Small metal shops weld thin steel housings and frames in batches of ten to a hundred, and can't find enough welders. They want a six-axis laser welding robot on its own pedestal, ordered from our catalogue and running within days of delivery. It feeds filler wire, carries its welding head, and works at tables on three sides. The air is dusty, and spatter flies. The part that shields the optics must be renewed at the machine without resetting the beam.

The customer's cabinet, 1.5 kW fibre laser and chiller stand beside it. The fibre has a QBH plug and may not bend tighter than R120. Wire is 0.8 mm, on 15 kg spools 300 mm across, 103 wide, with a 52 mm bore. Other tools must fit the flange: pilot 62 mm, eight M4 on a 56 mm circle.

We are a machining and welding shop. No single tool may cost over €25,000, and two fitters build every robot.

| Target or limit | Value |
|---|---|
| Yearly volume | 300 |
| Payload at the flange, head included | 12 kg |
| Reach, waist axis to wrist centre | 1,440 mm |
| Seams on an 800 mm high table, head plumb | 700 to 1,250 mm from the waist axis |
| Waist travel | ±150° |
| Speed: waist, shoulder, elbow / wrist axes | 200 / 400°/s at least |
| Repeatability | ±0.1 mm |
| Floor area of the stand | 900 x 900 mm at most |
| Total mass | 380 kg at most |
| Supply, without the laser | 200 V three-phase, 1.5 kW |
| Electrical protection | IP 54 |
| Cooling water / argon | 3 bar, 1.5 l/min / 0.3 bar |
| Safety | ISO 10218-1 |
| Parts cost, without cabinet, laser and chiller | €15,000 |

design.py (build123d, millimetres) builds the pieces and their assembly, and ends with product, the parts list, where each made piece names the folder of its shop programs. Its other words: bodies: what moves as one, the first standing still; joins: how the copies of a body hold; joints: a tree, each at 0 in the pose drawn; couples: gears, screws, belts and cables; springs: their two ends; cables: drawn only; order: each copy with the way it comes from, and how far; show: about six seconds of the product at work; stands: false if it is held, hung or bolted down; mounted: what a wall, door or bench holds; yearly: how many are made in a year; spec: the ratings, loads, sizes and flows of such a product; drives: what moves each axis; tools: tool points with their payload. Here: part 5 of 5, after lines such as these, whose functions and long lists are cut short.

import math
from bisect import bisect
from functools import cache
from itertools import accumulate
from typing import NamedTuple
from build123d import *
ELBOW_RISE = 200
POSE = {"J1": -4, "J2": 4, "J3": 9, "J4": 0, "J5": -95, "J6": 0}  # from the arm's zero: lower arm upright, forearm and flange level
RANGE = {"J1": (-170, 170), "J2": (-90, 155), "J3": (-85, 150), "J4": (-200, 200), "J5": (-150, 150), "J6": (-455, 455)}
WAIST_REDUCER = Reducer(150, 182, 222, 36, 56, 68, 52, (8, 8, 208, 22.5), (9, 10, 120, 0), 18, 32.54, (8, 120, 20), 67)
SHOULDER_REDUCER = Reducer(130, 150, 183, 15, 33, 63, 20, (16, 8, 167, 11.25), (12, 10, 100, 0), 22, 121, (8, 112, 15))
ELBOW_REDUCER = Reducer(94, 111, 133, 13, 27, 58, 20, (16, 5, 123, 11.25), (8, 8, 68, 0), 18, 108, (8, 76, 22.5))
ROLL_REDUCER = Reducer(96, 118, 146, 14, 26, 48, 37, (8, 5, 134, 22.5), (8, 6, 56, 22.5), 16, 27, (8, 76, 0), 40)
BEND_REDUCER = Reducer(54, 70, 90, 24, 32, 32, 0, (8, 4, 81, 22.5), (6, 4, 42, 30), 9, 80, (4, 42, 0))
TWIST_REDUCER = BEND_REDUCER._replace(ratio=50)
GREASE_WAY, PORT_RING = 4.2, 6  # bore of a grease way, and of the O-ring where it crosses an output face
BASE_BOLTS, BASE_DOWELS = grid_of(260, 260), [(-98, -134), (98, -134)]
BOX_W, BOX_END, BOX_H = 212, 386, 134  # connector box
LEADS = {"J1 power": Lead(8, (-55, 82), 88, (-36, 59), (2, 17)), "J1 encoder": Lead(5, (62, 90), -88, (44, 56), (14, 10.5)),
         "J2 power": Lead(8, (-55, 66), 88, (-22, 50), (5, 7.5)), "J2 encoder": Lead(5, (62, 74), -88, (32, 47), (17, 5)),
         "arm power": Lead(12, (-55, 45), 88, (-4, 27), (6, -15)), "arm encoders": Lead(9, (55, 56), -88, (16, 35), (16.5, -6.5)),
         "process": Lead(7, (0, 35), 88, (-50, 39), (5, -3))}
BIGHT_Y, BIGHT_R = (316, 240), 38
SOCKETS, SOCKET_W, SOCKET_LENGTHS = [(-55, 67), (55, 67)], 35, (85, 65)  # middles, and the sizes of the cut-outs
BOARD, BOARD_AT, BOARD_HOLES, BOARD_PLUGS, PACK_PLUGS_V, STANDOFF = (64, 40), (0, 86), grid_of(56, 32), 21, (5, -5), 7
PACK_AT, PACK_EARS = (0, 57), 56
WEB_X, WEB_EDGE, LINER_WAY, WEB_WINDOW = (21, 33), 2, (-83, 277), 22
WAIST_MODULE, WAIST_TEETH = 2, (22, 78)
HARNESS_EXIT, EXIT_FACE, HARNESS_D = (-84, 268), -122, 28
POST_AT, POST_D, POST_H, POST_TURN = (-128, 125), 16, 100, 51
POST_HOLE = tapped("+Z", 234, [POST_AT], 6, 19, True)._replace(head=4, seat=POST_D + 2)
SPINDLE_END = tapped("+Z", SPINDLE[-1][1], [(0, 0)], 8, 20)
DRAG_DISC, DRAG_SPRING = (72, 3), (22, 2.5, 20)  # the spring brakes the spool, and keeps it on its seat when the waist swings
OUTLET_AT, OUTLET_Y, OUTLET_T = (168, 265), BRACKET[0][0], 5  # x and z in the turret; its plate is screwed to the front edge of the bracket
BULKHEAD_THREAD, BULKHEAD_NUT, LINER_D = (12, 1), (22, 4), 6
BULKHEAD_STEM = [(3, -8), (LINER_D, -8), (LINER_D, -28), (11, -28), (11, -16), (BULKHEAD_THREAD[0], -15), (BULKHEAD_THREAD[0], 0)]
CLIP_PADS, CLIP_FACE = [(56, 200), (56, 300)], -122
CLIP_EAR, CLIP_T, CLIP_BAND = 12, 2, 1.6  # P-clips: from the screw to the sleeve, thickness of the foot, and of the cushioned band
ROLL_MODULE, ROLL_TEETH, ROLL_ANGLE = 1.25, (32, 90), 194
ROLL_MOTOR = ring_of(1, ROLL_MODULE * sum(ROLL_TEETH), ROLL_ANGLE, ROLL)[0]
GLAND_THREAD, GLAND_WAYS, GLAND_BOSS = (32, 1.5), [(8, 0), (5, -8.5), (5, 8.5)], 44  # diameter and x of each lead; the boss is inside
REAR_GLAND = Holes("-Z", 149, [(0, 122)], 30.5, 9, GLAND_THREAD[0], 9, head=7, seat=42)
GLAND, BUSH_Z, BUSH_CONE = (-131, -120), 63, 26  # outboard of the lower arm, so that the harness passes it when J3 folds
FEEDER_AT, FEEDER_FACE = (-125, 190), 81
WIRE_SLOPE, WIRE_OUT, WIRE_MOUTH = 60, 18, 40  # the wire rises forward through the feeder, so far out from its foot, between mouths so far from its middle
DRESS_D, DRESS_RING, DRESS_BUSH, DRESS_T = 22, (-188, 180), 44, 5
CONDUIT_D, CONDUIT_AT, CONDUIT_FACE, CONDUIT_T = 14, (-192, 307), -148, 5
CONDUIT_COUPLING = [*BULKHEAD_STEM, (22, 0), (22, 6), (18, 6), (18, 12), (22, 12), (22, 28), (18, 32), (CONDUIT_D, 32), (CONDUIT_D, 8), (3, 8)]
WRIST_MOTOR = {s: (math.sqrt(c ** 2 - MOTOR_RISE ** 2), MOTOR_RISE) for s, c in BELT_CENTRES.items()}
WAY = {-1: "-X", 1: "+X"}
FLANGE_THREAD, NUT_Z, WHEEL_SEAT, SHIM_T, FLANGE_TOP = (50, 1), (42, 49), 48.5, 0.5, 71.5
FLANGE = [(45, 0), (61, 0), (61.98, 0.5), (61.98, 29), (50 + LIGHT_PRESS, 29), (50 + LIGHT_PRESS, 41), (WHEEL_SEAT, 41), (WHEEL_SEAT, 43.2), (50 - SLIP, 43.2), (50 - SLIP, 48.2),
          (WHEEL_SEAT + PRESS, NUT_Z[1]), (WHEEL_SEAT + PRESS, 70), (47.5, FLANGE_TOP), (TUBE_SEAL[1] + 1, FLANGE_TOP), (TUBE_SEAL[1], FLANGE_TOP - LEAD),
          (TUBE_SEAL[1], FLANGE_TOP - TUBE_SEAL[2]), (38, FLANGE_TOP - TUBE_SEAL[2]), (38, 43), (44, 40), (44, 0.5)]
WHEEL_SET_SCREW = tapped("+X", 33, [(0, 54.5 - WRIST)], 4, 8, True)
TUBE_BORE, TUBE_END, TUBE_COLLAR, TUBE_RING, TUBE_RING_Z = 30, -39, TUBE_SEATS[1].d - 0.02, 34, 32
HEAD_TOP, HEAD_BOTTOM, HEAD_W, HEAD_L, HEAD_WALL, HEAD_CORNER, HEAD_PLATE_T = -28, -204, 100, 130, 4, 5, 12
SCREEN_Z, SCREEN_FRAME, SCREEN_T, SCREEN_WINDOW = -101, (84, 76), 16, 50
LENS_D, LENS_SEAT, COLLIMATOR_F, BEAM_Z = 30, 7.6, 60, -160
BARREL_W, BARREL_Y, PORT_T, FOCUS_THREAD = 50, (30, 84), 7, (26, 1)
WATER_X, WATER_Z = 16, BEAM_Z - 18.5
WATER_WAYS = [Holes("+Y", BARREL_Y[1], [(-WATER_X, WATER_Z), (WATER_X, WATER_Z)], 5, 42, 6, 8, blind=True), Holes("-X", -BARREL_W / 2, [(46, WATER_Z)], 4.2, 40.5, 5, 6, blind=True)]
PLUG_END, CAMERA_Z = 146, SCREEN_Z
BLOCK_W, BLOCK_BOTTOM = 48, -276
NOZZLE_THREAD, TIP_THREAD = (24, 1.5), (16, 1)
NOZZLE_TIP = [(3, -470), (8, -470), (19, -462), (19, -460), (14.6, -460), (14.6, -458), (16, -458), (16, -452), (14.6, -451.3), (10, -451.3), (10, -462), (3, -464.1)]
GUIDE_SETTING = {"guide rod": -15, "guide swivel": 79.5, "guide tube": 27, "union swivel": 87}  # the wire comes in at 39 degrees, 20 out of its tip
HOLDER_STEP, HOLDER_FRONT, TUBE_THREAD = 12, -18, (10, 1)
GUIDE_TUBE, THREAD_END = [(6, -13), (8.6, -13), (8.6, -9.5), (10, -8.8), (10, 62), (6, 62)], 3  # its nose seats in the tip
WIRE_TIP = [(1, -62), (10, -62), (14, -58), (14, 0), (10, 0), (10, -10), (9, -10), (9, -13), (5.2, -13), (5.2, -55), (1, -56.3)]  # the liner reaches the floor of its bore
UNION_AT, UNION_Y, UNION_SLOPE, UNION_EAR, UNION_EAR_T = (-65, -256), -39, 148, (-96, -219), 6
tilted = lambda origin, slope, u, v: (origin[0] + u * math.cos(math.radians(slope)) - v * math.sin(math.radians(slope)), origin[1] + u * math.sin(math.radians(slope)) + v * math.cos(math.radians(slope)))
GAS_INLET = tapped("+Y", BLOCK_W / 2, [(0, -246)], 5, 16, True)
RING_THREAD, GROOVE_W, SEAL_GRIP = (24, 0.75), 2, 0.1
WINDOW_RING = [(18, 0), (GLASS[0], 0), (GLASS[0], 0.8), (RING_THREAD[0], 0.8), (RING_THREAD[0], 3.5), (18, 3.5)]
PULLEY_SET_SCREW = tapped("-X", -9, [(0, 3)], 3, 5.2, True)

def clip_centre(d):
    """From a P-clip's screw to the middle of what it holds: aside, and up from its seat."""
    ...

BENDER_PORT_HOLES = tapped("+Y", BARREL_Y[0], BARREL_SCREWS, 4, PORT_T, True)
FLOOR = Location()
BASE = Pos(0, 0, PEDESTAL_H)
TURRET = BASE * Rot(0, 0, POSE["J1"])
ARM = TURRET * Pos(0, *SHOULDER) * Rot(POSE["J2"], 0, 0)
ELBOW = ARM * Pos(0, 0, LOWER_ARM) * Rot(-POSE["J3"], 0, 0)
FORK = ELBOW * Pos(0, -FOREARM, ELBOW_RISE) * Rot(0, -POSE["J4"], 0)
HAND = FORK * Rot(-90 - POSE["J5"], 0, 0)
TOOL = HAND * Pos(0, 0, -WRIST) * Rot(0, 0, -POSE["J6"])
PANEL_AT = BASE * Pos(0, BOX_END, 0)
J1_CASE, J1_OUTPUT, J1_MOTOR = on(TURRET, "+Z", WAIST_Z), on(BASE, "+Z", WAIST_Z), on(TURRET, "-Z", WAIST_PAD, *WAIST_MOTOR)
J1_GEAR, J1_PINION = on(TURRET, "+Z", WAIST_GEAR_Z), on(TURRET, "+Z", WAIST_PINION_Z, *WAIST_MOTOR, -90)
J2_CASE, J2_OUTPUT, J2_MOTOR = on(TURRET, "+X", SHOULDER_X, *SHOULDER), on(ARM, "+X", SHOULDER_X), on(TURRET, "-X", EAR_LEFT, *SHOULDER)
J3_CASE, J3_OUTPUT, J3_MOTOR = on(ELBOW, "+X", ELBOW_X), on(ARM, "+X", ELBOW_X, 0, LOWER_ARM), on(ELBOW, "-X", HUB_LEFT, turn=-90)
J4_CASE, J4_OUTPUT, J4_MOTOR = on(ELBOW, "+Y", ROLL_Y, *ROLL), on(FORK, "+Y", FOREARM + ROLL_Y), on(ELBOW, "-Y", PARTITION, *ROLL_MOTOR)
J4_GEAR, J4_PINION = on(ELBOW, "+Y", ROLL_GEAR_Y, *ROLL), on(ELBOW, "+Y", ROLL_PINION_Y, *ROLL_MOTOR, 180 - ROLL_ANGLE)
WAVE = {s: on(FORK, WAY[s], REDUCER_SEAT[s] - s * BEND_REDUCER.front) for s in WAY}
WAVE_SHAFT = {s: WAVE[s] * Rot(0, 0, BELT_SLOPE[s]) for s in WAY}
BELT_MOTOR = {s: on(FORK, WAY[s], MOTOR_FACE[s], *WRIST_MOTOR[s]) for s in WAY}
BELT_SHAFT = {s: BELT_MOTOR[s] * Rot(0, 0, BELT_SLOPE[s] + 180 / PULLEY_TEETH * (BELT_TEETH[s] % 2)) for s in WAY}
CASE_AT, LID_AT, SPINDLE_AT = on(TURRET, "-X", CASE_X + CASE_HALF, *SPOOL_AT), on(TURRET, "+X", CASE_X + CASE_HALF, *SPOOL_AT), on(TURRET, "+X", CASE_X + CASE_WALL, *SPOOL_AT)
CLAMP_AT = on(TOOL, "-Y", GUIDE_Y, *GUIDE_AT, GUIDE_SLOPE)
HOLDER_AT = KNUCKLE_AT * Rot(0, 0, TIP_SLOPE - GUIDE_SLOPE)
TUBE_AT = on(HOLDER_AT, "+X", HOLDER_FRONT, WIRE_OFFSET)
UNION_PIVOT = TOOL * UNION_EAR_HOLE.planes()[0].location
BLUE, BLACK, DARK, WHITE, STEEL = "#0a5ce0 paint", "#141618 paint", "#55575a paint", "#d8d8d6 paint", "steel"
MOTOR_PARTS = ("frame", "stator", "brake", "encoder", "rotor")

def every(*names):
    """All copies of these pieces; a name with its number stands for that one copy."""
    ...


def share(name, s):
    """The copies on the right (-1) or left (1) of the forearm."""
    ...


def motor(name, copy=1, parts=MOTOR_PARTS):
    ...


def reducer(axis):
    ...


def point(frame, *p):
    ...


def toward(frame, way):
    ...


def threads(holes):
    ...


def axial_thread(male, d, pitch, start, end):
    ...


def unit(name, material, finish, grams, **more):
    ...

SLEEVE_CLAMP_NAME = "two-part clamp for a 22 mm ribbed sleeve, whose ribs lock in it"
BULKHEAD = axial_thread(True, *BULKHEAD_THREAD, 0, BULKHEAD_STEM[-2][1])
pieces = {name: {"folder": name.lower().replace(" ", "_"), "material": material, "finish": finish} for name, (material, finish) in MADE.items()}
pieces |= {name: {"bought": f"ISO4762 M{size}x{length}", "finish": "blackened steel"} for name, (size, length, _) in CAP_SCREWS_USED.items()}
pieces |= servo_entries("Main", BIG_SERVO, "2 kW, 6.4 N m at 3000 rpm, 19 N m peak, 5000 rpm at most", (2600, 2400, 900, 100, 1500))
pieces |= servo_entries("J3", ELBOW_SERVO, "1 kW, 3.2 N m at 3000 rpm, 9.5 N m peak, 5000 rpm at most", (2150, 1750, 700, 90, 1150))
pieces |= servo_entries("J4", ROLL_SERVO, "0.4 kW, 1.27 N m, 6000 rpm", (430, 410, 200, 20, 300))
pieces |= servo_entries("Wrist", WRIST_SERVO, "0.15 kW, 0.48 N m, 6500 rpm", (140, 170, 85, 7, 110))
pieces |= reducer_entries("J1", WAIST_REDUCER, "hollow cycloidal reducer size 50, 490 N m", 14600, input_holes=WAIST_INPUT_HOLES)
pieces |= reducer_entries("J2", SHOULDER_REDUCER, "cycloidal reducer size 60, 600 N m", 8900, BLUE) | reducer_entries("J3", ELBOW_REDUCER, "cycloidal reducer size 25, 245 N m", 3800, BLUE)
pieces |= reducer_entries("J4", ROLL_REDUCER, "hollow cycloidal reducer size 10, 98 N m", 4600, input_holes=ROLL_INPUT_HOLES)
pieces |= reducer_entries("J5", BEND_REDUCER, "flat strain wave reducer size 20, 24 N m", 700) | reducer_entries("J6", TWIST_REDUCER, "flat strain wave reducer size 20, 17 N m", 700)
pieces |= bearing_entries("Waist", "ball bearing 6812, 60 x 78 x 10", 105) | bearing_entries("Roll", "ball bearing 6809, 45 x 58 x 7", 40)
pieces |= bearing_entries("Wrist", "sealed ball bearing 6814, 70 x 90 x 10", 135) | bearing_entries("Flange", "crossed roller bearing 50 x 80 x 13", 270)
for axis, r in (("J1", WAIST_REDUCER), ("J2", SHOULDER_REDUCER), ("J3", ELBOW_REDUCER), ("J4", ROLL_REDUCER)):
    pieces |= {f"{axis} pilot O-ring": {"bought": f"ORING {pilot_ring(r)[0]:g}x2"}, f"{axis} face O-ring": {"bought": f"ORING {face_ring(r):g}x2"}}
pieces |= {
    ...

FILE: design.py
    "Forearm grease plug": {"bought": "ISO4026 M6x6"}, "Wrist grease plug": {"bought": "ISO4026 M6x6"}, "Water plug": {"bought": "ISO4026 M5x4", "finish": "stainless steel"},
    "Output dowel": {"bought": "ISO2338 8x20"}, "Wrist dowel": {"bought": "ISO2338 4x10"}, "Head dowel": {"bought": "ISO2338 4x12"},
    "Port O-ring": {"bought": f"ORING {PORT_RING}x2"}, "Wrist tube O-ring": {"bought": f"ORING {TUBE_RING}x2"}, "Window O-ring": {"bought": "ORING 18x1.5"},
    "J2 output washer": unit("hardened washer ISO 7089 M10, 300 HV", STEEL, "blackened steel", 3.6),
    "J3 output washer": unit("hardened washer ISO 7089 M8, 300 HV", STEEL, "blackened steel", 1.8),
    "J4 output washer": unit("hardened washer ISO 7092 M6, 300 HV", STEEL, "blackened steel", 0.8),
    "Diamond pin": unit("relieved dowel pin 12 m6 x 30, hardened and ground", STEEL, STEEL, 24),
    "Lifting eye": unit("eye bolt DIN 580 M10, 230 kg", STEEL, "zinc steel", 93, threads=[axial_thread(True, 10, 1.5, 0, -17)]),
    "Cable transit": unit("slit closed-cell EPDM cable transit 120 x 70 x 10, IP 54", "foam", "black rubber", 14),
    "Dress bush": unit("split trumpet bush for a 22 mm sleeve, 44 mm hole", "plastic", "black plastic", 30),
    "Flange nut": unit("precision lock nut M50 x 1, 60 x 7", STEEL, "blackened steel", 46, threads=[axial_thread(False, *FLANGE_THREAD, 0, NUT_Z[1] - NUT_Z[0])]),
    "Wheel shim": unit("shim ring 48.7 x 57, picked from 0.3 to 0.8 thick", STEEL, STEEL, 3),
    "Focus nut": unit("slotted lock nut M26 x 1, 33 x 5", STEEL, "stainless steel", 12, threads=[axial_thread(False, *FOCUS_THREAD, 0, 5)]),
    "Water fitting": unit("push-in fitting M6 for 6 mm hose, with sealing ring", "stainless steel", "stainless steel", 7, threads=[axial_thread(True, 6, 1, 0, -5)]),
    "Head socket": unit("panel connector M12, 8 pins, 30 V 2 A", "brass", "chrome", 14, threads=[axial_thread(True, 12, 1, 0, -9)]),
    "Power socket": unit("keyed bulkhead connector size 16B, 40 poles and earth, 500 V 16 A", "aluminium", "grey paint", 290),
    "Robot socket": unit("keyed bulkhead connector size 10B, 42 poles and earth, 250 V 10 A", "aluminium", "grey paint", 210),
    "Earth lug": unit("toothed ring terminal M5 for 2.5 mm2", "copper", "tin", 0.5), "Blanking plug": unit("rubber blanking plug for a 6.6 mm hole", "rubber", "black rubber", 1),
    "Rear gland": unit("split cable gland M32 x 1.5 with sealing ring and slit insert for 8, 5 and 5 mm, IP 54", "plastic", "#8c9094 plastic", 28,
                       threads=[axial_thread(True, *GLAND_THREAD, 0, -REAR_GLAND.depth)]),
    "Turret bush": unit("slit rubber conduit bush 28 for a 40 mm hole", "rubber", "black rubber", 14),
    "Elbow bush": unit("slit strain-relief cone for a 28 mm ribbed sleeve and a 32 mm hole", "rubber", "#44484e rubber", 22),
    "Plate grommet": unit("rubber grommet for a 16 mm hole", "rubber", "black rubber", 2),
    "Board spacer": unit("spacer sleeve 6 x 3.2 x 7", "brass", "brass", 1), "Battery pack": unit("lithium primary battery pack 3.6 V 2.4 Ah, fused, with lead and plug", "plastic", "black plastic", 25),
    "Waist seal": unit("shaft seal 50 x 65 x 8 NBR", "rubber NBR", "black rubber", 18), "Roll seal": unit("shaft seal 35 x 47 x 7 NBR", "rubber NBR", "black rubber", 9),
    "Flange seal": unit("shaft seal 62 x 72 x 7 NBR", "rubber NBR", "black rubber", 14), "Tube seal": unit("shaft seal 35 x 42 x 4 NBR", "rubber NBR", "black rubber", 3),
    "Mitre key": unit("parallel key DIN 6885-3, 5 x 3 x 14", STEEL, STEEL, 1.5),
    "Waist pinion washer": unit("shaft end washer 27 x 6.4 x 2", STEEL, STEEL, 8), "Roll pinion washer": unit("shaft end washer 19 x 5.3 x 2", STEEL, STEEL, 4),
    "Swivel washer": unit("conical spring washer DIN 6796 M5, pressed flat", STEEL, "blackened steel", 0.7),
    "Drag washer": unit("large washer ISO 7093 M8", STEEL, "zinc steel", 6), "Wire spool": unit("D300 spool with 15 kg of 0.8 mm welding wire", STEEL, "copper", 15800),
    "Harness clip": unit("cushioned P-clip 28 mm, M6", STEEL, "blackened steel", 20), "Dress clip": unit("cushioned P-clip 22 mm, M6", STEEL, "blackened steel", 16),
    "Dress post": unit("spacer sleeve 16 x 6.6 x 100", "aluminium", "#141618 anodised", 45),
    "Sleeve clamp base": unit(SLEEVE_CLAMP_NAME, "plastic", "black plastic", 20), "Sleeve clamp cap": unit(SLEEVE_CLAMP_NAME, "plastic", "black plastic", 10),
    "Wire cone": unit("wire inlet cone with ceramic lining, bulkhead M12 x 1 and collet for a 6 mm liner", "aluminium", "#141618 anodised", 36, threads=[BULKHEAD]),
    "Conduit coupling": unit("bulkhead coupling M12 x 1 with collets for a 14 mm wire conduit and a 6 mm liner", "brass", "chrome", 70, threads=[BULKHEAD]),
    "Bulkhead nut": unit("slotted lock nut KM1, M12 x 1, 22 x 4", STEEL, "zinc steel", 7, threads=[axial_thread(False, *BULKHEAD_THREAD, 0, BULKHEAD_NUT[1])]),
    "Wire feeder": unit("wire feed unit with motor, encoder, rolls and a collet in each mouth, 24 V 50 W, 0.6 to 1.2 mm", "aluminium", BLACK, 900),
    "Pulley": unit("timing pulley 3M, 32 teeth, 9 mm belt, two flanges, bore 8 with keyway", "aluminium", "aluminium", 26, threads=threads(PULLEY_SET_SCREW)),
    "Plain pulley": unit("timing pulley 3M, 32 teeth, 9 mm belt, no flanges, bore 8 with keyway", "aluminium", "aluminium", 22, threads=threads(PULLEY_SET_SCREW)),
    "J5 belt": unit("timing belt 600-3M-9", "rubber", "black rubber", 12, flexible=True), "J6 belt": unit("timing belt 711-3M-9", "rubber", "black rubber", 14, flexible=True),
    "Mitre pinion": unit("hardened mitre gear, module 1.5, 44 teeth, flange mounted, with ground spigot 24 g6 and dowel hole", STEEL, STEEL, 285),
    "Mitre wheel": unit("hardened mitre gear, module 1.5, 44 teeth, ground bore 48.5 H7 with keyway and set screw hole", STEEL, STEEL, 200, threads=threads(WHEEL_SET_SCREW)),
    "Screen": unit("camera monitor module 2.8 inch, 12 V 2 W", "glass", "white plastic", 60),
    "Camera": unit("beam bender with tilting dichroic mirror and coaxial camera, 12 V 2 W", "aluminium", BLACK, 320, threads=threads(BENDER_PORT_HOLES)),
    "Fibre socket": unit("QBH fibre socket for 1.5 kW, M26 x 1, with the fibre's plug and its interlock contact", STEEL, "stainless steel", 180,
                         threads=[axial_thread(True, *FOCUS_THREAD, -3, -24)]),
    "Collimator lens": unit("fused silica lens 30 mm, f 60", "glass", "clear", 9), "Focus lens": unit("fused silica lens 30 mm, f 270", "glass", "clear", 9),
    "Protective window": unit("fused silica window 22 x 2", "glass", "clear", 2),
    "Window ring": unit("optical retaining ring M24 x 0.75", "aluminium", "#141618 anodised", 1.6, threads=[axial_thread(True, *RING_THREAD, WINDOW_RING[4][1], WINDOW_RING[3][1])]),
    "Drawer seal": unit("spring-energised PTFE face seal 18.5 x 22.6, 2 high when free", "plastic", "white plastic", 0.5),
    "Gas fitting": unit("push-in fitting M5 for 6 mm hose", "brass", "chrome", 6, threads=[axial_thread(True, 5, 0.8, 0, -5)]),
    "Guide knob": unit("star knob 34 with stud M6 x 16", "plastic", "#303236 plastic", 18, threads=[axial_thread(True, 6, 1, 0, -16)]),
    "Liner union": unit("wire conduit coupling with collets for the 14 mm conduit and a 5 mm liner, and a swivel ear", "aluminium", "#303236 paint", 35)}
pieces["Lens block"]["threads"] = [axial_thread(False, *NOZZLE_THREAD, BLOCK_BOTTOM, BLOCK_BOTTOM + 16)]
pieces["Nozzle tube"]["threads"] = [axial_thread(True, *NOZZLE_THREAD, -273, -264), axial_thread(True, *NOZZLE_THREAD, -409, -418)]
pieces["Nozzle"]["threads"] = [axial_thread(False, *NOZZLE_THREAD, -406, -420), axial_thread(False, *TIP_THREAD, -460, -448)]
pieces["Nozzle tip"]["threads"] = [axial_thread(True, *TIP_THREAD, -458, -451.3)]
pieces["Wire tip"]["threads"] = [axial_thread(False, *TUBE_THREAD, 0, -10)]
pieces["Guide tube"]["threads"] = [axial_thread(True, *TUBE_THREAD, THREAD_END, GUIDE_TUBE[2][1])]
pieces["Tool flange"]["threads"] = [axial_thread(True, *FLANGE_THREAD, NUT_Z[1], FLANGE[8][1])]

FIXED = MOTOR_PARTS[:4]
bodies = {
    "base": every("Foot plate"),
    "turret": every("Turret", "J1 reducer case", "J1 pilot O-ring", "J1 case screw", "Waist bearing outer", "Waist seal", "Waist stop", "Turret grease plug", "J1 motor screw",
                    "J2 motor screw", "J2 reducer case", "J2 pilot O-ring", "J2 case screw", "Spool bracket", "Bracket screw", "Spool case", "Spool spindle", "Spindle screw",
                    "Drag disc", "Drag spring", "Drag washer", "Drag screw", "Spool lid", "Latch screw", "Latch nut", "Turret bush", "Lifting eye", "Zero pointer-1",
                    "Outlet plate", "Outlet screw", "Wire cone", "Bulkhead nut-1", "Dress post", "Dress clip-2", "Dress post screw")
    + share("Pointer screw", -1) + motor("Main", 1, FIXED) + motor("Main", 2, FIXED),
    "spool": every("Wire spool", "Spool hub"),
    "J1 input": every("J1 reducer input", "Waist gear", "Waist gear screw", "Waist bearing inner"),
    "J1 rotor": every("Main motor rotor-1", "Waist pinion", "Waist pinion washer", "Waist pinion screw"),
    "J2 rotor": every("Main motor rotor-2", "J2 reducer input", "J2 input screw"),
    "lower arm": every("Lower arm", "J2 reducer output", "J2 face O-ring", "J2 output screw", "J3 reducer output", "J3 face O-ring", "J3 output screw", "Zero mark", "Zero mark screw",
                       "Harness clip", "Harness clip screw", "Dress clip-1", "Dress clip screw", "J2 output washer", "J3 output washer", "Output dowel-2", "Output dowel-3", "Arm grease plug"),

    "elbow": every("Elbow", "Elbow grease plug", "J3 reducer case", "J3 pilot O-ring", "J3 case screw", "J3 motor screw", "J4 reducer case", "J4 pilot O-ring", "J4 case screw",
                   "Roll bearing outer", "Roll seal", "J4 motor screw", "Elbow hatch", "Hatch screw", "Rear cover", "Rear cover screw", "Rear gland", "Elbow bush", "Wire feeder",
                   "Conduit bracket", "Conduit bracket screw", "Conduit coupling", "Bulkhead nut-2",
                   "Feeder screw", "Dress bracket", "Dress bracket screw", "Dress bush", "Zero pointer-2") + share("Pointer screw", 1) + motor("J3", 1, FIXED) + motor("J4", 1, FIXED),
    "J3 rotor": every("J3 motor rotor", "J3 reducer input", "J3 input screw"),
    "J4 input": every("J4 reducer input", "Roll gear", "Roll gear screw", "Roll bearing inner"),
    "J4 rotor": every("J4 motor rotor", "Roll pinion", "Roll pinion washer", "Roll pinion screw"),
    "forearm": every("Forearm", "J4 reducer output", "J4 face O-ring", "J4 output screw", "Roll tube", "J5 reducer case", "J6 reducer case", "Wrist reducer screw", "Motor plate-1",
                     "Motor plate-2", "Wrist motor screw", "Motor plate screw", "J5 belt", "J6 belt", "Cover gasket-1", "Cover gasket-2", "Right cover", "Left cover", "Cover screw",
                     "Wrist bearing inner", "Blanking plug", "J4 output washer", "Output dowel-4", "Port O-ring-2", "Forearm grease plug") + motor("Wrist", 1, FIXED) + motor("Wrist", 2, FIXED),
    "J5 input": every("J5 reducer input", "Plain pulley-1", "Pulley set screw-1"),
    "J5 rotor": every("Wrist motor rotor-1", "Pulley-1", "Pulley set screw-2"),
    "J6 input": every("J6 reducer input", "Plain pulley-2", "Pulley set screw-3"),
    "J6 rotor": every("Wrist motor rotor-2", "Pulley-2", "Pulley set screw-4"),
    "wrist": every("Wrist body", "J5 reducer output", "J5 output screw", "Wrist bearing outer", "Flange bearing outer", "Bearing cap", "Flange seal", "Bearing cap screw",
                   "Wrist dowel-1", "Wrist grease plug", "Wrist tube", "Wrist tube O-ring", "Tube set screw"),
    "J6 pinion": every("J6 reducer output", "Mitre pinion", "Mitre pinion screw", "Pinion shim", "Wrist dowel-2"),
    "head": every("Tool flange", "Mitre wheel", "Mitre key", "Flange bearing inner", "Flange dowel", "Head adapter", "Adapter screw", "Head top", "Head top screw", "Head case", "Head case screw",
                  "Head bottom", "Screen frame", "Screen", "Screen screw", "Service lid", "Service lid screw", "Fibre socket", "Optics barrel", "Collimator lens",
                  "Camera", "Lens block screw", "Lens block", "Focus lens", "Lens O-ring", "Window drawer", "Protective window", "Drawer screw", "Gas fitting", "Nozzle tube",
                  "Nozzle", "Nozzle tip", "Guide clamp", "Guide clamp screw", "Guide knob", "Union arm", "Union arm screw", "Swivel washer-2", "Union screw", "Flange nut", "Wheel shim",
                  "Mounting plate", "Mounting plate screw", "Head dowel", "Focus nut", "Optics barrel screw", "Water fitting", "Water plug", "Head socket", "Window O-ring", "Drawer gasket",
                  "Wheel set screw", "Tube seal", "Tie rod", "Tie nut", "Block dowel", "Window ring", "Drawer seal", "Sleeve bracket", "Sleeve bracket screw", "Sleeve clamp base", "Sleeve clamp cap",
                  "Sleeve clamp screw", "Sleeve clamp nut"),
    "union": every("Liner union"),
    "guide rod": every("Guide rod", "Guide knuckle", "Guide set screw-1", "Swivel washer-1", "Swivel screw"),
    "tip holder": every("Tip holder", "Guide set screw-2"),
    "wire tip": every("Guide tube", "Wire tip")}


def hinge(name, carrier, moves, frame, way, **more):
    limits = {"range": [v - POSE[name] for v in RANGE[name]]} if name in RANGE else {}
    return {"name": name, "type": "hinge", "on": carrier, "moves": moves, "at": point(frame, 0, 0, 0), "axis": toward(frame, way), **limits, **more}


joints = [hinge("J1", "base", "turret", J1_CASE, "+Z"), hinge("J2", "turret", "lower arm", J2_CASE, "+Z"), hinge("J3", "lower arm", "elbow", J3_CASE, "-Z"),
          hinge("J4", "elbow", "forearm", J4_CASE, "-Z"), hinge("J5", "forearm", "wrist", FORK, "-X"), hinge("J6", "wrist", "head", TOOL, "-Z"),
          hinge("J1 input", "turret", "J1 input", J1_GEAR, "+Z"), hinge("J1 rotor", "turret", "J1 rotor", J1_PINION, "+Z"), hinge("J2 rotor", "turret", "J2 rotor", J2_MOTOR, "-Z"),
          hinge("J3 rotor", "elbow", "J3 rotor", J3_MOTOR, "-Z"), hinge("J4 input", "elbow", "J4 input", J4_GEAR, "-Z"), hinge("J4 rotor", "elbow", "J4 rotor", J4_PINION, "-Z"),
          hinge("J5 input", "forearm", "J5 input", WAVE[-1], "+Z"), hinge("J5 rotor", "forearm", "J5 rotor", BELT_MOTOR[-1], "+Z"),
          hinge("J6 pinion", "wrist", "J6 pinion", WAVE[1], "+Z"), hinge("J6 input", "forearm", "J6 input", WAVE[1], "+Z"), hinge("J6 rotor", "forearm", "J6 rotor", BELT_MOTOR[1], "+Z"),
          hinge("spool", "turret", "spool", SPINDLE_AT, "+Z", holds_by=["Drag disc-1", "Wire spool-1"]),
          hinge("guide rod", "head", "guide rod", CLAMP_AT, "-X", holds_by=["Guide knob-1", "Guide rod-1"]),  # with the knob loose it also slides out
          hinge("guide swivel", "guide rod", "tip holder", HOLDER_AT, "+Z", range=[-27.5, 153], holds_by=["Tip holder-1", "Guide knuckle-1"]),
          hinge("guide tube", "tip holder", "wire tip", TUBE_AT, "-Z", type="slide", range=[0, 62], comes_out=True, holds_by=["Guide set screw-2", "Guide tube-1"]),
          hinge("union swivel", "head", "union", UNION_PIVOT, "-Z", range=[-55, 268], holds_by=["Liner union-1", "Union arm-1"])]


def geared(follower, axis, ratio, drive=None):
    return {"follows": follower, "drive": drive or axis, "ratio": ratio, "between": [f"{axis} reducer input-1", f"{axis} reducer output-1"], "unit": True}


couples = [geared("J1 input", "J1", -WAIST_REDUCER.ratio), geared("J2 rotor", "J2", SHOULDER_REDUCER.ratio), geared("J3 rotor", "J3", ELBOW_REDUCER.ratio),
           geared("J4 input", "J4", ROLL_REDUCER.ratio), geared("J5 input", "J5", -BEND_REDUCER.ratio), geared("J6 input", "J6", -TWIST_REDUCER.ratio, "J6 pinion"),
           {"follows": "J1 rotor", "drive": "J1 input", "ratio": -WAIST_TEETH[1] / WAIST_TEETH[0], "between": ["Waist pinion-1", "Waist gear-1"]},
           {"follows": "J4 rotor", "drive": "J4 input", "ratio": -ROLL_TEETH[1] / ROLL_TEETH[0], "between": ["Roll pinion-1", "Roll gear-1"]},
           {"follows": "J6 pinion", "drive": "J6", "ratio": -1, "between": ["Mitre pinion-1", "Mitre wheel-1"]},
           {"follows": "J5 rotor", "drive": "J5 input", "between": ["Pulley-1", "Plain pulley-1"], "belt": "J5 belt-1"},
           {"follows": "J6 rotor", "drive": "J6 input", "between": ["Pulley-2", "Plain pulley-2"], "belt": "J6 belt-1"}]

# Ratings are the lesser of the reducer's and of the motor's torque times ratio and efficiency.
drives = [{"joint": axis, "by": motor(name, copy, ("stator", "rotor")), "rated": rated, "peak": peak, "speed": speed, "brake": True}
          for axis, name, copy, rated, peak, speed in (("J1", "Main", 1, 490, 1225, 260), ("J2", "Main", 2, 600, 1500, 230), ("J3", "J3", 1, 245, 612, 260),
                                                       ("J4", "J4", 1, 75, 220, 470), ("J5", "Wrist", 1, 24, 51, 470), ("J6", "Wrist", 2, 16, 39, 700))]
drives[5]["with"] = "J5"

# The pedestal's seams are MIG fillet welds. Screws on the arm are class 12.9 and set with medium threadlocker. The foundry delivers the aluminium castings heat treated to T6.
# Base, motor flanges, plugs, hatch, rear cover, bearing cap, J5 output and connector plate are bedded in liquid gasket
WALLS = every("Column side", "Column back")
joins = [[wall, other, "weld"] for k, wall in enumerate(WALLS) for other in ("Foot plate-1", "Top plate-1", WALLS[k - 1], f"Gusset-{k + 1}")]
joins += [[gusset, "Foot plate-1", "weld"] for gusset in every("Gusset")]
joins += [[copy, seat + "-1", "press"] for name, seat in (
    ("Base dowel", "Top plate"), ("Diamond pin", "Top plate"), ("Plate grommet", "Connector plate"),
    ("Waist bearing inner", "J1 reducer input"), ("Waist seal", "Turret"), ("Waist stop", "Turret"), ("Roll bearing inner", "J4 reducer input"), ("Roll seal", "Elbow"),
    ("Output dowel-1", "Base"), ("Output dowel-2", "Lower arm"), ("Output dowel-3", "Lower arm"), ("Output dowel-4", "Forearm"), ("Wrist dowel-1", "Wrist body"),
    ("Wrist bearing outer", "Wrist body"), ("Flange bearing inner", "Tool flange"), ("Mitre wheel", "Tool flange"), ("Tube seal", "Tool flange"), ("Flange seal", "Bearing cap"),
    ("Flange dowel", "Head adapter"), ("Head dowel", "Head top"), ("Turret bush", "Turret"), ("Elbow bush", "Elbow"), ("Dress bush", "Dress bracket"),
    ("Wrist dowel-2", "Mitre pinion"), ("Block dowel", "Lens block"), ("Drawer seal", "Window drawer"), ("Blanking plug", "Forearm")) for copy in every(name)]
joins += [["Cable transit-1", "Base-1", "glue"]]
# The input bearings of J1 and J4 are pressed on their shafts at the bench; their outer rings slide into H7 seats. The wrist bearing floats on the pilot of the J6 reducer.


def put(frame, way, travel, *names):
    return {"put": [copy for name in names for copy in ([name] if name[0] == "@" else every(name))], "from": toward(frame, way), "travel": travel}


def first(*names):
    return {"put": every(*names)}


def group(name, *steps):
    return {"group": name, "steps": list(steps)}


def ringed(axis, frame):
    return [first(*reducer(axis)), put(frame, "+Z", 40, f"{axis} pilot O-ring"), put(frame, "-Z", 20, f"{axis} face O-ring")]


def belt_drive(s):
    k, axis, out = (s + 3) // 2, "J5" if s < 0 else "J6", WAY[s]
    return [put(FORK, out, 50, *share("Blanking plug", s)),
            group(f"{axis} motor", first(*motor("Wrist", k)), put(FORK, out, 40, f"Motor plate-{k}"), put(FORK, WAY[-s], 110, *share("Wrist motor screw", s)),
                  put(FORK, out, 30, f"Pulley-{k}"), put(BELT_SHAFT[s], "-X", 20, f"Pulley set screw-{2 * k}")),
            put(FORK, out, 160, f"@{axis} motor"),
            {"put": [f"{axis} belt-1"], "in_place": "wound"},  # hung on the motor's pulley, slid over the plain one with the motor slid in, and tensioned
            put(FORK, out, 50, *share("Motor plate screw", s)),
            put(FORK, out, 20, f"Cover gasket-{k}"), put(FORK, out, 20, "Right cover" if s < 0 else "Left cover"), put(FORK, out, 30, *share("Cover screw", s))]


order = [
    first("Foot plate"), *[put(FLOOR, "+Z", 30, copy) for copy in WALLS], put(FLOOR, "+Z", 30, "Gusset"), put(FLOOR, "+Z", 30, "Top plate"),
    put(BASE, "+Z", 30, "Base dowel", "Diamond pin"),
    group("waist", first("Turret"), put(TURRET, "+Z", 360, "Waist seal"), put(TURRET, "-Z", 50, "Waist stop"), put(TURRET, "+Z", 40, "Turret grease plug"), put(TURRET, "-X", 30, "Turret bush"),
          put(TURRET, "+Z", 30, "Lifting eye"), put(TURRET, "+Z", 20, "Zero pointer-1"), put(TURRET, "+Z", 20, *share("Pointer screw", -1)),
          group("J1 reducer", *ringed("J1", J1_CASE), put(TURRET, "+Z", 40, "Waist gear"), put(TURRET, "+Z", 40, "Waist gear screw"),
                put(TURRET, "+Z", 30, "Waist bearing inner", "Waist bearing outer"), put(BASE, "-Z", 20, "Port O-ring-1")),
          put(TURRET, "-Z", 80, "@J1 reducer"), put(TURRET, "-Z", 80, "J1 case screw"), put(BASE, "-Z", 150, "Waist tube"),
          group("base", first("Base"), put(BASE, "+Z", 70, "Output dowel-1"), put(BASE, "-X", 30, "Base grease plug"), put(BASE, "-Z", 80, "Cable transit")),
          put(BASE, "-Z", 80, "@base"), put(BASE, "-Z", 140, "J1 output screw")),
    put(BASE, "+Z", 40, "@waist"), *[{"put": [bolt], "path": [[0, 0, 45], [2 * x, 0, 0]]} for bolt, (x, _) in zip(every("Base bolt"), BASE_BOLTS)],
    put(BASE, "+Y", 260, "Earth lug"), put(BASE, "+Y", 260, "Earth screw"),
    group("connectors", first("Connector plate"), put(BASE, "+Y", 30, "Power socket", "Robot socket"), put(BASE, "+Y", 40, "Socket screw"), put(BASE, "+Y", 20, "Plate grommet"),
          put(BASE, "-Y", 20, "Board spacer"), put(BASE, "-Y", 20, "Battery board"), put(BASE, "-Y", 20, "Board screw"), put(BASE, "-Y", 30, "Battery pack"), put(BASE, "-Y", 30, "Battery screw")),
    put(BASE, "+Y", 40, "@connectors"), put(BASE, "+Y", 40, "Connector plate screw"),
    group("J1 motor", first(*motor("Main", 1)), put(TURRET, "-Z", 50, "Waist pinion"), put(TURRET, "-Z", 20, "Waist pinion washer"), put(TURRET, "-Z", 30, "Waist pinion screw")),
    put(TURRET, "+Z", 120, "@J1 motor"), put(TURRET, "+Z", 190, "J1 motor screw"),
    put(TURRET, "+Z", 20, "Dress post"), put(TURRET, "+Z", 20, "Dress clip-2"), put(TURRET, "+Z", 130, "Dress post screw"),
    group("J2 reducer", *ringed("J2", J2_CASE)), put(TURRET, "-X", 110, "@J2 reducer"), put(TURRET, "-X", 50, "J2 case screw"),
    put(TURRET, "+X", 60, *motor("Main", 2)), put(TURRET, "+X", 190, "J2 motor screw"), put(TURRET, "-X", 110, "J2 input screw"),
    group("lower arm", first("Lower arm"), put(ARM, "+X", 20, "Zero mark"), put(ARM, "+X", 20, "Zero mark screw"), put(ARM, "-X", 20, "Harness clip"), put(ARM, "-X", 50, "Harness clip screw"),
          put(ARM, "-X", 20, "Dress clip-1"), put(ARM, "-X", 50, "Dress clip screw"), put(ARM, "+X", 40, "Output dowel-2", "Output dowel-3"), put(ARM, "-X", 40, "Arm grease plug")),
    put(ARM, "-X", 60, "@lower arm"), put(ARM, "-X", 40, "J2 output washer"), put(ARM, "-X", 70, "J2 output screw"),
    group("elbow", first("Elbow"), put(ELBOW, "+Y", 30, "Elbow grease plug-1"), put(ELBOW, "+Z", 30, "Elbow grease plug-2"), put(ELBOW, "-Z", 20, "Elbow bush"),
          put(ELBOW, "-Z", 20, "Zero pointer-2"), put(ELBOW, "-Z", 20, *share("Pointer screw", 1)), put(ELBOW, "+Y", 140, "Roll seal"),
          group("J4 reducer", *ringed("J4", J4_CASE), put(ELBOW, "+Y", 40, "Roll gear"), put(ELBOW, "+Y", 40, "Roll gear screw"),
                put(ELBOW, "+Y", 30, "Roll bearing inner", "Roll bearing outer"), put(ELBOW, "-Y", 20, "Port O-ring-2")),
          put(ELBOW, "-Y", 90, "@J4 reducer"), put(ELBOW, "-Y", 50, "J4 case screw"),
          group("J4 motor", first(*motor("J4")), put(ELBOW, "-Y", 40, "Roll pinion"), put(ELBOW, "-Y", 20, "Roll pinion washer"), put(ELBOW, "-Y", 30, "Roll pinion screw")),
          put(ELBOW, "+Y", 170, "@J4 motor"), put(ELBOW, "+Y", 150, "J4 motor screw"),
          group("J3 reducer", *ringed("J3", J3_CASE)), put(ELBOW, "-X", 110, "@J3 reducer"), put(ELBOW, "-X", 40, "J3 case screw"),
          put(ELBOW, "+X", 20, "Elbow hatch"), put(ELBOW, "+X", 30, "Hatch screw"),
          put(ELBOW, "+X", 60, *motor("J3")), put(ELBOW, "+X", 160, "J3 motor screw"), put(ELBOW, "-X", 100, "J3 input screw")),
    put(ELBOW, "+X", 60, "@elbow"), put(ARM, "-X", 40, "J3 output washer"), put(ARM, "-X", 70, "J3 output screw"),
    put(FORK, "-Y", 110, "Roll tube"), group("forearm", first("Forearm"), put(FORK, "+Y", 30, "Output dowel-4"), put(FORK, "-X", 30, "Forearm grease plug")),
    put(FORK, "-Y", 40, "@forearm"), put(FORK, "-Y", 480, "J4 output washer"), put(FORK, "-Y", 480, "J4 output screw"),
    group("wrist", first("Wrist body"), put(HAND, "+X", 30, "Wrist bearing inner", "Wrist bearing outer"), put(HAND, "-X", 20, "Wrist dowel-1"), put(HAND, "+Y", 20, "Wrist grease plug")),
    put(FORK, "-Y", 130, "@wrist"),
    group("J5 reducer", first(*reducer("J5")), put(FORK, "-X", 30, "Plain pulley-1"), put(WAVE_SHAFT[-1], "-X", 20, "Pulley set screw-1")),
    put(FORK, "-X", 70, "@J5 reducer"), put(FORK, "-X", 50, *share("Wrist reducer screw", -1)), put(FORK, "+X", 160, "J5 output screw"),
    group("wrist tube", first("Wrist tube"), put(HAND, "+Z", 20, "Wrist tube O-ring")), put(HAND, "-Z", 140, "@wrist tube"), put(HAND, "+Y", 40, "Tube set screw"),
    group("J6 reducer", first(*reducer("J6")), put(FORK, "-X", 20, "Pinion shim"), group("mitre pinion", first("Mitre pinion"), put(FORK, "+X", 20, "Wrist dowel-2")),
          put(FORK, "-X", 20, "@mitre pinion"), put(FORK, "-X", 40, "Mitre pinion screw"), put(FORK, "+X", 30, "Plain pulley-2"), put(WAVE_SHAFT[1], "-X", 20, "Pulley set screw-3")),
    put(FORK, "+X", 90, "@J6 reducer"), put(FORK, "+X", 50, *share("Wrist reducer screw", 1)),
    group("flange", first("Tool flange"), put(TOOL, "+Z", 60, "Flange bearing inner", "Flange bearing outer"), put(TOOL, "+Z", 50, "Flange nut"), put(TOOL, "+Z", 40, "Wheel shim"),
          put(TOOL, "+X", 20, "Mitre key"), put(TOOL, "+Z", 50, "Mitre wheel"), put(TOOL, "+X", 20, "Wheel set screw"), put(TOOL, "+Z", 20, "Tube seal")), put(HAND, "-Z", 80, "@flange"),
    group("bearing cap", first("Bearing cap"), put(HAND, "+Z", 40, "Flange seal")), put(HAND, "-Z", 50, "@bearing cap"), put(HAND, "-Z", 30, "Bearing cap screw"),
    *belt_drive(-1), *belt_drive(1),
    put(ELBOW, "+Y", 40, "Rear cover"), put(ELBOW, "+Y", 230, "Rear cover screw"), put(ELBOW, "-Z", 30, "Rear gland"),
    group("dress bracket", first("Dress bracket"), put(ELBOW, "+Y", 30, "Dress bush")), put(ELBOW, "+Y", 40, "@dress bracket"), put(ELBOW, "+Y", 230, "Dress bracket screw"),
    put(ELBOW, "+X", 30, "Wire feeder"), put(ELBOW, "+X", 90, "Feeder screw"),
    put(ELBOW, "-X", 20, "Conduit bracket"), put(ELBOW, "-X", 30, "Conduit bracket screw"), put(ELBOW, "-X", 40, "Conduit coupling"), put(ELBOW, "+X", 30, "Bulkhead nut-2"),
    group("spool bracket", first("Spool bracket"), put(TURRET, "-Y", 20, "Outlet plate"), put(TURRET, "-Y", 30, "Outlet screw"),
          put(TURRET, "+Y", 40, "Wire cone"), put(TURRET, "-Y", 30, "Bulkhead nut-1")),
    put(TURRET, "+X", 30, "@spool bracket"), put(TURRET, "+X", 50, "Bracket screw"),
    put(TURRET, "+Y", 60, "Spool case"), put(TURRET, "+X", 90, "Spool spindle"), put(TURRET, "-X", 40, "Spindle screw"),
    *[put(TURRET, "+X", travel, name) for name, travel in (("Spool hub", 140), ("Wire spool", 140), ("Drag disc", 30), ("Drag spring", 30),
                                                           ("Drag washer", 20), ("Drag screw", 30), ("Spool lid", 90), ("Latch screw", 100))],
    put(TURRET, "-X", 30, "Latch nut"),
    group("adapter", first("Head adapter"), put(TOOL, "+Z", 20, "Flange dowel")), put(TOOL, "-Z", 30, "@adapter"), put(TOOL, "-Z", 50, "Adapter screw"),
    put(TOOL, "-Z", 20, "Mounting plate"), put(TOOL, "-Z", 30, "Mounting plate screw"),
    group("head", first("Head case"), put(TOOL, "-Y", 20, "Screen"), put(TOOL, "-Y", 30, "Screen frame"), put(TOOL, "+Y", 20, "Screen screw"), put(TOOL, "+Y", 30, "Head socket"),
          group("head top", first("Head top"), put(TOOL, "+Z", 20, "Head dowel")), put(TOOL, "+Z", 40, "@head top"),
          group("optics", first("Lens block"), put(TOOL, "+Z", 20, "Block dowel"), put(TOOL, "+Z", 20, "Focus lens"), put(TOOL, "+Z", 20, "Lens O-ring-1"), put(TOOL, "+Z", 20, "Head bottom"),
                put(TOOL, "+Z", 20, "Camera"), put(TOOL, "+Z", 110, "Lens block screw"), put(TOOL, "+Y", 20, "Gas fitting")),
          put(TOOL, "-Z", 130, "@optics"), put(TOOL, "+Z", 180, "Tie rod"), put(TOOL, "+Z", 20, "Tie nut"),
          put(TOOL, "-Y", 20, "Head case screw-1", "Head case screw-2"), put(TOOL, "+Y", 20, "Head case screw-3", "Head case screw-4"),
          group("collimator", first("Optics barrel"), put(TOOL, "-Y", 20, "Collimator lens"), put(TOOL, "-Y", 20, "Lens O-ring-2"), put(TOOL, "-X", 20, "Water plug"),
                put(TOOL, "+Y", 20, "Water fitting")),
          put(TOOL, "+Y", 50, "@collimator"), put(TOOL, "+Y", 70, "Optics barrel screw"),
          group("fibre socket", first("Fibre socket"), put(TOOL, "-Y", 30, "Focus nut")), put(TOOL, "+Y", 40, "@fibre socket"),
          put(TOOL, "+X", 20, "Service lid"), put(TOOL, "+X", 20, "Service lid screw"),
          group("drawer", first("Window drawer"), put(TOOL, "+Y", 50, "Drawer gasket"), put(TOOL, "-Z", 20, "Drawer seal"), put(TOOL, "+Z", 20, "Window O-ring"),
                put(TOOL, "+Z", 20, "Protective window"), put(TOOL, "+Z", 20, "Window ring")),
          put(TOOL, "-Y", 50, "@drawer"), put(TOOL, "-Y", 20, "Drawer screw"),
          put(TOOL, "+Y", 60, "Sleeve bracket"), put(TOOL, "-Z", 20, "Sleeve bracket screw"), put(TOOL, "+X", 30, "Sleeve clamp base", "Sleeve clamp cap"),
          put(TOOL, "+X", 60, "Sleeve clamp screw"), put(TOOL, "-X", 20, "Sleeve clamp nut")),
    put(TOOL, "-Z", 30, "@head"), put(TOOL, "+Z", 24, "Head top screw"),
    put(TOOL, "-Z", 30, "Nozzle tube"), put(TOOL, "-Z", 30, "Nozzle"), put(TOOL, "-Z", 30, "Nozzle tip"),
    put(TOOL, "-Y", 20, "Guide clamp"), put(TOOL, "-Y", 30, "Guide clamp screw"), put(CLAMP_AT, "-X", 40, "Guide rod"), put(CLAMP_AT, "-Y", 30, "Guide knob"),
    put(CLAMP_AT, "-X", 40, "Guide knuckle"), put(TOOL, "-Y", 20, "Guide set screw-1"), put(TOOL, "-Y", 30, "Tip holder"), put(TOOL, "-Y", 20, "Swivel washer-1"), put(TOOL, "-Y", 30, "Swivel screw"),
    group("wire tip", first("Guide tube"), put(TUBE_AT, "-Z", 20, "Wire tip")), put(TUBE_AT, "-Z", 70, "@wire tip"), put(TOOL, "-Y", 20, "Guide set screw-2"),
    put(TOOL, "-Y", 20, "Union arm"), put(TOOL, "-Y", 20, "Union arm screw"), put(TOOL, "-Y", 20, "Liner union"), put(TOOL, "-Y", 20, "Swivel washer-2"),
    put(TOOL, "-Y", 20, "Union screw")]


def run(body, frame, *corners):
    """Corners of a cable's way that move with this body."""
    return [(body, (frame * Pos(*corner)).position) for corner in corners]


def lane(way, frame, offset):
    """The way of one strand in a bundle that lies so far off the middle at its start."""
    points, shift, out = [p for _, p in way], (frame * Pos(*offset)).position - frame.position, []
    legs = [(b - a).normalized() for a, b in zip(points, points[1:])]
    for (body, p), before, after in zip(way, legs[:1] + legs, legs + legs[-1:]):
        shift -= before * (shift.dot(before + after) / before.dot(before + after))
        out.append((body, p + shift))
    return out


def cable(d, finish, *ways, bend=45):
    """Straight runs with bends of this radius, or as wide as the runs allow."""
    bodies, points = zip(*sum(ways, []))
    legs = [b - a for a, b in zip(points, points[1:])]
    turns = [0, *(math.tan(math.radians(a.get_angle(b) / 2)) for a, b in zip(legs, legs[1:])), 0]
    radii = [bend, *(min(bend, leg.length / (a + b + 1e-9)) for leg, a, b in zip(legs, turns, turns[1:])), bend]
    marks = [(bodies[n], points[n] + leg.normalized() * (way * min(radii[n], radii[n + 1]) * turns[n]), leg.normalized()) for k, leg in enumerate(legs) for n, way in ((k, 1), (k + 1, -1))]
    marks = marks[:1] + [mark for mark, after in zip(marks[1:], marks[2:]) if min((mark[1] - other[1]).length for other in (after, marks[0])) > 3] + marks[-1:]
    return {"d": d, "finish": finish, "through": [[body, [round(v, 1) for v in at], [round(v, 3) for v in heading]] for body, at, heading in marks]}


def from_panel(name, y=BOX_END - 12):
    """From the connector plate round its bight, through the transit, under the deck and up the waist tube."""
    _, (x, z), bight, (across, up), (u, v) = LEADS[name]
    near, far = BIGHT_Y
    return run("base", BASE, (x, y, z), (x, near, z), (bight, near, z), (bight, far, z), (across, far, z), (across, far - 48, z), (across, 162, up), (across, 118, up),
               (u, 66, up), (u, v, up), (u, v, 125))


def lead(name, *corners, **start):
    """A lead from the connector plate to the turret, where it leaves the waist tube at the first corner's height."""
    return cable(LEADS[name].d, LEAD_BLACK, from_panel(name, **start), run("turret", TURRET, (*LEADS[name].tube, corners[0]), *corners[1:]), bend=BIGHT_R)


def to_sleeve(corner, y, z):
    return [(x, HARNESS_EXIT[0] + y, HARNESS_EXIT[1] + z) for x in (corner, SLEEVE_START)]


def from_sleeve(x, y, corners=6):
    return lane(ELBOW_WAY, ELBOW, (x, y, 0))[:corners]


def through_gland(k, *heights):
    return [(GLAND_WAYS[k][1], REAR_GLAND.points[0][1], z) for z in heights]


def to_wrist(x, y):
    """Round the loop in the rear cover, which takes the twist of J4, and on through the roll tube."""
    return lane(ELBOW_WAY + ROLL_WAY, ELBOW, (x, y, 0))


SLEEVE_START, CLIP_X = -70, CLIP_FACE - clip_centre(HARNESS_D)[1]
ELBOW_WAY = run("elbow", ELBOW, (*GLAND, 76), (*GLAND, 105), (-8, GLAND[1], 132), (-8, -86, 176), (-6, -20, 170), (-26, 122, 172), (-26, 122, 228), (0, 30, 232), (0, -60, ELBOW_RISE))
ROLL_WAY = run("forearm", FORK, (0, 440, 0), (0, 372, 0))
LEAD_BLACK, LINER, HOSE = "black rubber", "white plastic", "#202224 rubber"
POWER, SIGNAL = SOCKETS
CLIP_AXIS = [(CLIP_X, y - clip_centre(HARNESS_D)[0], z + dz) for (y, z), dz in zip(CLIP_PADS, (-32, 60))]
UNION_MOUTHS = [(x, UNION_Y, z) for x, z in (tilted(UNION_AT, UNION_SLOPE, u, 0) for u in (126, 56, -4))]
along_wire = lambda u: (FEEDER_FACE + WIRE_OUT, *tilted(FEEDER_AT, 180 - WIRE_SLOPE, u, 0))
DRESS_START, PACK_PLUG_Z = PLUG_END + 14, BOARD_AT[1] + PACK_PLUGS_V[1]
HARNESS_LOOP = run("lower arm", ARM, (-267, 274, 517)) + run("elbow", ELBOW, (-117, -80, -61), (*GLAND, 13))  # service loop at J3, 540 from clip to bush
LINER_IN = [(-111, 102, -103), (-62, 190, 0), (102, 138, 52), along_wire(-95), along_wire(-WIRE_MOUTH)]  # from the upper clip round behind the elbow
coupling_way = lambda u: (CONDUIT_FACE - CONDUIT_T - u, *CONDUIT_AT)
LINER_OUT = [along_wire(WIRE_MOUTH), along_wire(135), coupling_way(BULKHEAD_STEM[1][1])]  # over the barrel, between two fittings on the elbow
CONDUIT = [coupling_way(CONDUIT_COUPLING[-1][1]), coupling_way(231), (-298, -377, 161), (-109, -426, 436)]  # locked in its coupling, 1080 long, its free loop outside what J4 sweeps
DRESS_HEAD = [(0, DRESS_START, BEAM_Z), (0, 274, BEAM_Z)]
DRESS_ELBOW = [(-212, -273, 11), *[(DRESS_RING[0], y, DRESS_RING[1]) for y in (-88, 143)], (-333, 588, -183)]
DRESS_ARM_AT = (CLIP_FACE - CLIP_T - clip_centre(DRESS_D)[1], CLIP_PADS[1][0] + clip_centre(DRESS_D)[0])
DRESS_ARM = [(-328, 378, -38), (-168, 183, 773), (*DRESS_ARM_AT, 322), (*DRESS_ARM_AT, 209)]  # 1500 from the ring to the arm's clip: J3 and the wrist draw on it
DRESS_POST_Z, DRESS_WAIST = POST_HOLE.at + POST_H + clip_centre(DRESS_D)[1], (-11.5, 0)
DRESS_TURRET = [(-392, 319, 451), (-261, 415, 110), (-196, 151, DRESS_POST_Z), (*DRESS_WAIST, DRESS_POST_Z)]  # 1060 from clip to clip, for J2
DRESS_FLOOR = [(*DRESS_WAIST, 260), (-90, 330, 260), (-150, 500, DRESS_D / 2), (-210, 720, DRESS_D / 2)]

# Supply, all from the controller's cabinet:
#   200 V 3-phase behind the cabinet's breaker, one servo amplifier a motor, through the power socket (16 A a contact), in thin-wall cores: J1 and J2 12.5 A (30 peak) on 1.5 mm2,
#   J3 6.6 A (15) on 1 mm2, each on two contacts a phase; J4 3 A (9), J5 and J6 1.6 A (6) on 0.5 mm2. With 7 for the brakes and 6 for earth that is 40 contacts.
#   24 V 3 A brake supply, a relay output a brake, on a pair in each power lead.
#   5 V 1.5 A for the six encoders, each to its amplifier's serial input, through the smaller socket; 3.6 V from the battery board keeps their count of turns.
#   24 V 3 A for the wire feeder from its driver, in the process lead through a grommet. 12 V 0.5 A for camera and screen, in the dress sleeve.
#   Stop button: two channels to a safety relay, which opens the amplifiers' contactor, the brake relays, the feeder's supply and both channels of the laser's enable input.
#   The contact of the fibre's plug, the cell's door and the chiller's flow switch lie in series with that enable.
#   Earth: a core in each power lead, to the motor's frame and so to its link, and one to the base's own screw. The sockets' housings earth the connector plate.
#   Each supply is fused in the cabinet, the battery in its pack. The arm has no fan; the head is cooled by 1.5 l/min from the laser's chiller.
cables = [
    # J1 and J2: power with brake, and encoder
    lead("J1 power", 280, (128, 18, 292), (128, 100, 346), (89, 100, 346)),
    lead("J1 encoder", 300, (104, 26, 318), (104, 100, 386), (60, 100, 386)),
    lead("J2 power", 318, (128, -12, 318), (145, -30, 450), (145, -66, 450)),
    lead("J2 encoder", 302, (118, -34, 302), (185, -60, 400), (185, -66, 450), (185, -95, 450)),
    # J3 to J6 power, their encoders, process lead and wire liner, into the harness sleeve
    lead("arm power", 268, *to_sleeve(-22, 3, -6)),
    lead("arm encoders", 278, *to_sleeve(12, -7.5, -1)),
    lead("process", 292, *to_sleeve(-12, 7, 4.5), y=BOX_END + 6),
    cable(LINER_D, LEAD_BLACK, run("turret", TURRET, *[(OUTLET_AT[0], y, OUTLET_AT[1]) for y in (OUTLET_Y + BULKHEAD_STEM[1][1], 110)], (90, *LINER_WAY), (SLEEVE_START, *LINER_WAY)), bend=95),
    cable(HARNESS_D, "#3c3e42 rubber", run("turret", TURRET, (SLEEVE_START, *HARNESS_EXIT), (-218, *HARNESS_EXIT), (-206, -225, 385)),
          run("lower arm", ARM, (CLIP_X - 12, 30, 95), *CLIP_AXIS), HARNESS_LOOP, run("elbow", ELBOW, (*GLAND, 76)), bend=93),
    # earth, from the power socket to the base
    cable(4, "#9ab820 plastic", run("base", BASE, (POWER[0], BOX_END - 12, 100), (POWER[0], BIGHT_Y[0], 100), (88, BIGHT_Y[0], 100), (88, BIGHT_Y[1], 100), (-40, BIGHT_Y[1], 100),
                                    (-40, 151, 98), (-5, 151, 98)), bend=20),
    # encoder battery: pack to board, board to the encoders' socket
    *[cable(1.5, colour, run("base", PANEL_AT, (14, -17, PACK_AT[1] + dz), (14, -34, PACK_AT[1] + dz), (BOARD_PLUGS, -34, PACK_PLUG_Z - dz), (BOARD_PLUGS, -STANDOFF - 1.6, PACK_PLUG_Z - dz)))
      for colour, dz in (("red plastic", 1.25), ("black plastic", -1.25))],
    cable(5, LEAD_BLACK, run("base", PANEL_AT, (-BOARD_PLUGS, -STANDOFF - 1.6, BOARD_AT[1]), (-BOARD_PLUGS, -48, BOARD_AT[1]), (SIGNAL[0] - 10, -48, BOARD_AT[1]), (SIGNAL[0] - 10, -12, BOARD_AT[1]))),
    # J3 power and encoder, J4, J5 and J6
    cable(8, "#b02820 rubber", from_sleeve(0, 0, 5), run("elbow", ELBOW, *through_gland(0, 192, 94), (122, 118, 104), (122, 0, 162), (122, 0, 89)), bend=32),
    cable(5, LEAD_BLACK, from_sleeve(-4, 8, 5), run("elbow", ELBOW, *through_gland(1, 200, 80), (120, 110, 88), (158, 0, 108), (158, 0, 60)), bend=26),
    cable(6, LEAD_BLACK, from_sleeve(-6, -9, 3), run("elbow", ELBOW, (-22, -98, 168), (-26, -47, 165), (-26, -47, ROLL_MOTOR[1] + 28), (ROLL_MOTOR[0] + 8, -47, ROLL_MOTOR[1] + 28))),
    cable(6, LEAD_BLACK, to_wrist(7.5, 0), run("forearm", FORK, (27, 330, 0), (27, 286, 0), (27, WRIST_MOTOR[-1][0] + 8, 6))),
    cable(6, LEAD_BLACK, to_wrist(3.8, 6.5), run("forearm", FORK, (-20, 352, 42), (-20, WRIST_MOTOR[1][0] + 8, 42))),
    # Wire feeder's lead. The liner leaves the harness over the upper clip and goes round outside, straight through the feeder to the coupling, and on in its conduit to the union;
    cable(5, LEAD_BLACK, from_sleeve(4, -9, 5), run("elbow", ELBOW, *through_gland(2, 184, 104), (127, -60, 100), (127, -125, 112), (127, -125, 160)), bend=26),
    cable(LINER_D, LEAD_BLACK, run("lower arm", ARM, *[(*CLIP_AXIS[-1][:2], CLIP_PADS[1][1] + dz) for dz in (8, 24)]), run("elbow", ELBOW, *LINER_IN), bend=95),
    cable(LINER_D, LEAD_BLACK, run("elbow", ELBOW, *LINER_OUT), bend=95),
    cable(CONDUIT_D, HOSE, run("elbow", ELBOW, *CONDUIT), run("head", TOOL, (-115, 54, 11), (-182, -30, -100)), run("union", TOOL, *UNION_MOUTHS[:2]), bend=95),
    cable(5, LINER, run("union", TOOL, UNION_MOUTHS[2]), run("wire tip", TUBE_AT, (0, 0, 135), (0, 0, WIRE_TIP[-2][1]))),
    # Fibre, two water hoses, gas and camera lead run in a dress sleeve whose ribs keep it to R120. It is clamped on the head, so that no pull reaches a plug or fitting,
    # slides through the ring on the elbow as the wrist moves, and is clipped to the lower arm and the turret. It goes down the middle of J1, where its free length
    # takes the twist, and leaves the pedestal by its rear window for the laser's cabinet: nothing is dragged over the floor
    cable(DRESS_D, HOSE, run("head", TOOL, *DRESS_HEAD), run("elbow", ELBOW, *DRESS_ELBOW), run("lower arm", ARM, *DRESS_ARM), run("turret", TURRET, *DRESS_TURRET),
          run("base", FLOOR, *DRESS_FLOOR), bend=122),
    cable(7, "yellow plastic", run("head", TOOL, (0, PLUG_END, BEAM_Z), (0, DRESS_START, BEAM_Z))),
    *[cable(6, HOSE, run("head", TOOL, (x, BARREL_Y[1] + 10, z), (x, 114, z), (0.6 * x, 146, BEAM_Z - 8), (0.35 * x, DRESS_START, BEAM_Z - 4)), bend=30) for x, z in WATER_WAYS[0].points],
    cable(6, HOSE, run("head", TOOL, (0, 34, -246), (0, 84, -246), (14, 124, -204), (2, 142, -170), (0, DRESS_START, BEAM_Z - 8)), bend=24),
    cable(5, LEAD_BLACK, run("head", TOOL, (0, HEAD_L / 2 + 14, CAMERA_Z - 16), (0, 100, CAMERA_Z - 16), (0, 130, BEAM_Z + 18), (0, DRESS_START, BEAM_Z + 8)), bend=24),
    # inside the head: socket to camera, camera to screen
    cable(4, LEAD_BLACK, run("head", TOOL, (0, HEAD_L / 2 - 9, CAMERA_Z - 16), (0, 44, CAMERA_Z - 16), (0, 27, CAMERA_Z), (0, 14.5, CAMERA_Z))),
    cable(4, LEAD_BLACK, run("head", TOOL, (0, -14.5, CAMERA_Z), (0, -HEAD_L / 2, SCREEN_Z)))]

product = {
    "name": "Six-axis laser welding robot on a pedestal", "yearly": 300, "pieces": pieces, "bodies": bodies, "joins": joins, "joints": joints, "couples": couples, "drives": drives,
    "tools": [{"on": "Tool flange-1", "at": point(TOOL, 0, 0, 0), "payload_kg": 12}],
    "springs": [{"copy": "Drag spring-1", "from": ["turret", point(SPINDLE_AT, 0, 0, SPINDLE_END.at - DRAG_SPRING[2])], "to": ["turret", point(SPINDLE_AT, 0, 0, SPINDLE_END.at)]}],
    "cables": cables, "order": order, "stands": False, "mounted": ["Foot plate-1"],  # on four floor anchors
    "show": [{"move": {"J1": -40, "J2": 22, "J3": -6, "J4": 0, "J5": 28, "J6": -110, **GUIDE_SETTING}, "seconds": 1.5},
             {"move": {"J1": 0, "J2": 12, "J3": -20, "J4": 25, "J5": 40, "J6": 0}, "seconds": 1.2, "steady": True},
             {"move": {"J1": 40, "J2": 22, "J3": -6, "J4": -25, "J5": 28, "J6": 110}, "seconds": 1.2, "steady": True},
             {"move": {"J1": 135, "J2": -10, "J3": 12, "J4": 60, "J5": 50, "J6": 0}, "seconds": 1.5},
             {"move": dict.fromkeys([*POSE, *GUIDE_SETTING], 0), "seconds": 1.5}],
    # IP 54 is the rating of the electrics, which rests on the motors' own sealing; the hollow forearm and wrist are open. Watts are the arm's, without the laser.
    "spec": {"grams": 335000, "volts": 200, "watts": 1500, "ip": 54,
             "flows": [{"of": "argon", "bar": 0.3, "in": point(TOOL, 0, 30, GAS_INLET.points[0][1]), "out": point(TOOL, 0, 0, NOZZLE_TIP[0][1] + 2), "bore": 2},
                       {"of": "water", "bar": 3, "in": point(TOOL, -WATER_X, BARREL_Y[1] + 16, WATER_Z), "out": point(TOOL, WATER_X, BARREL_Y[1] + 16, WATER_Z), "bore": 2.5}]}}
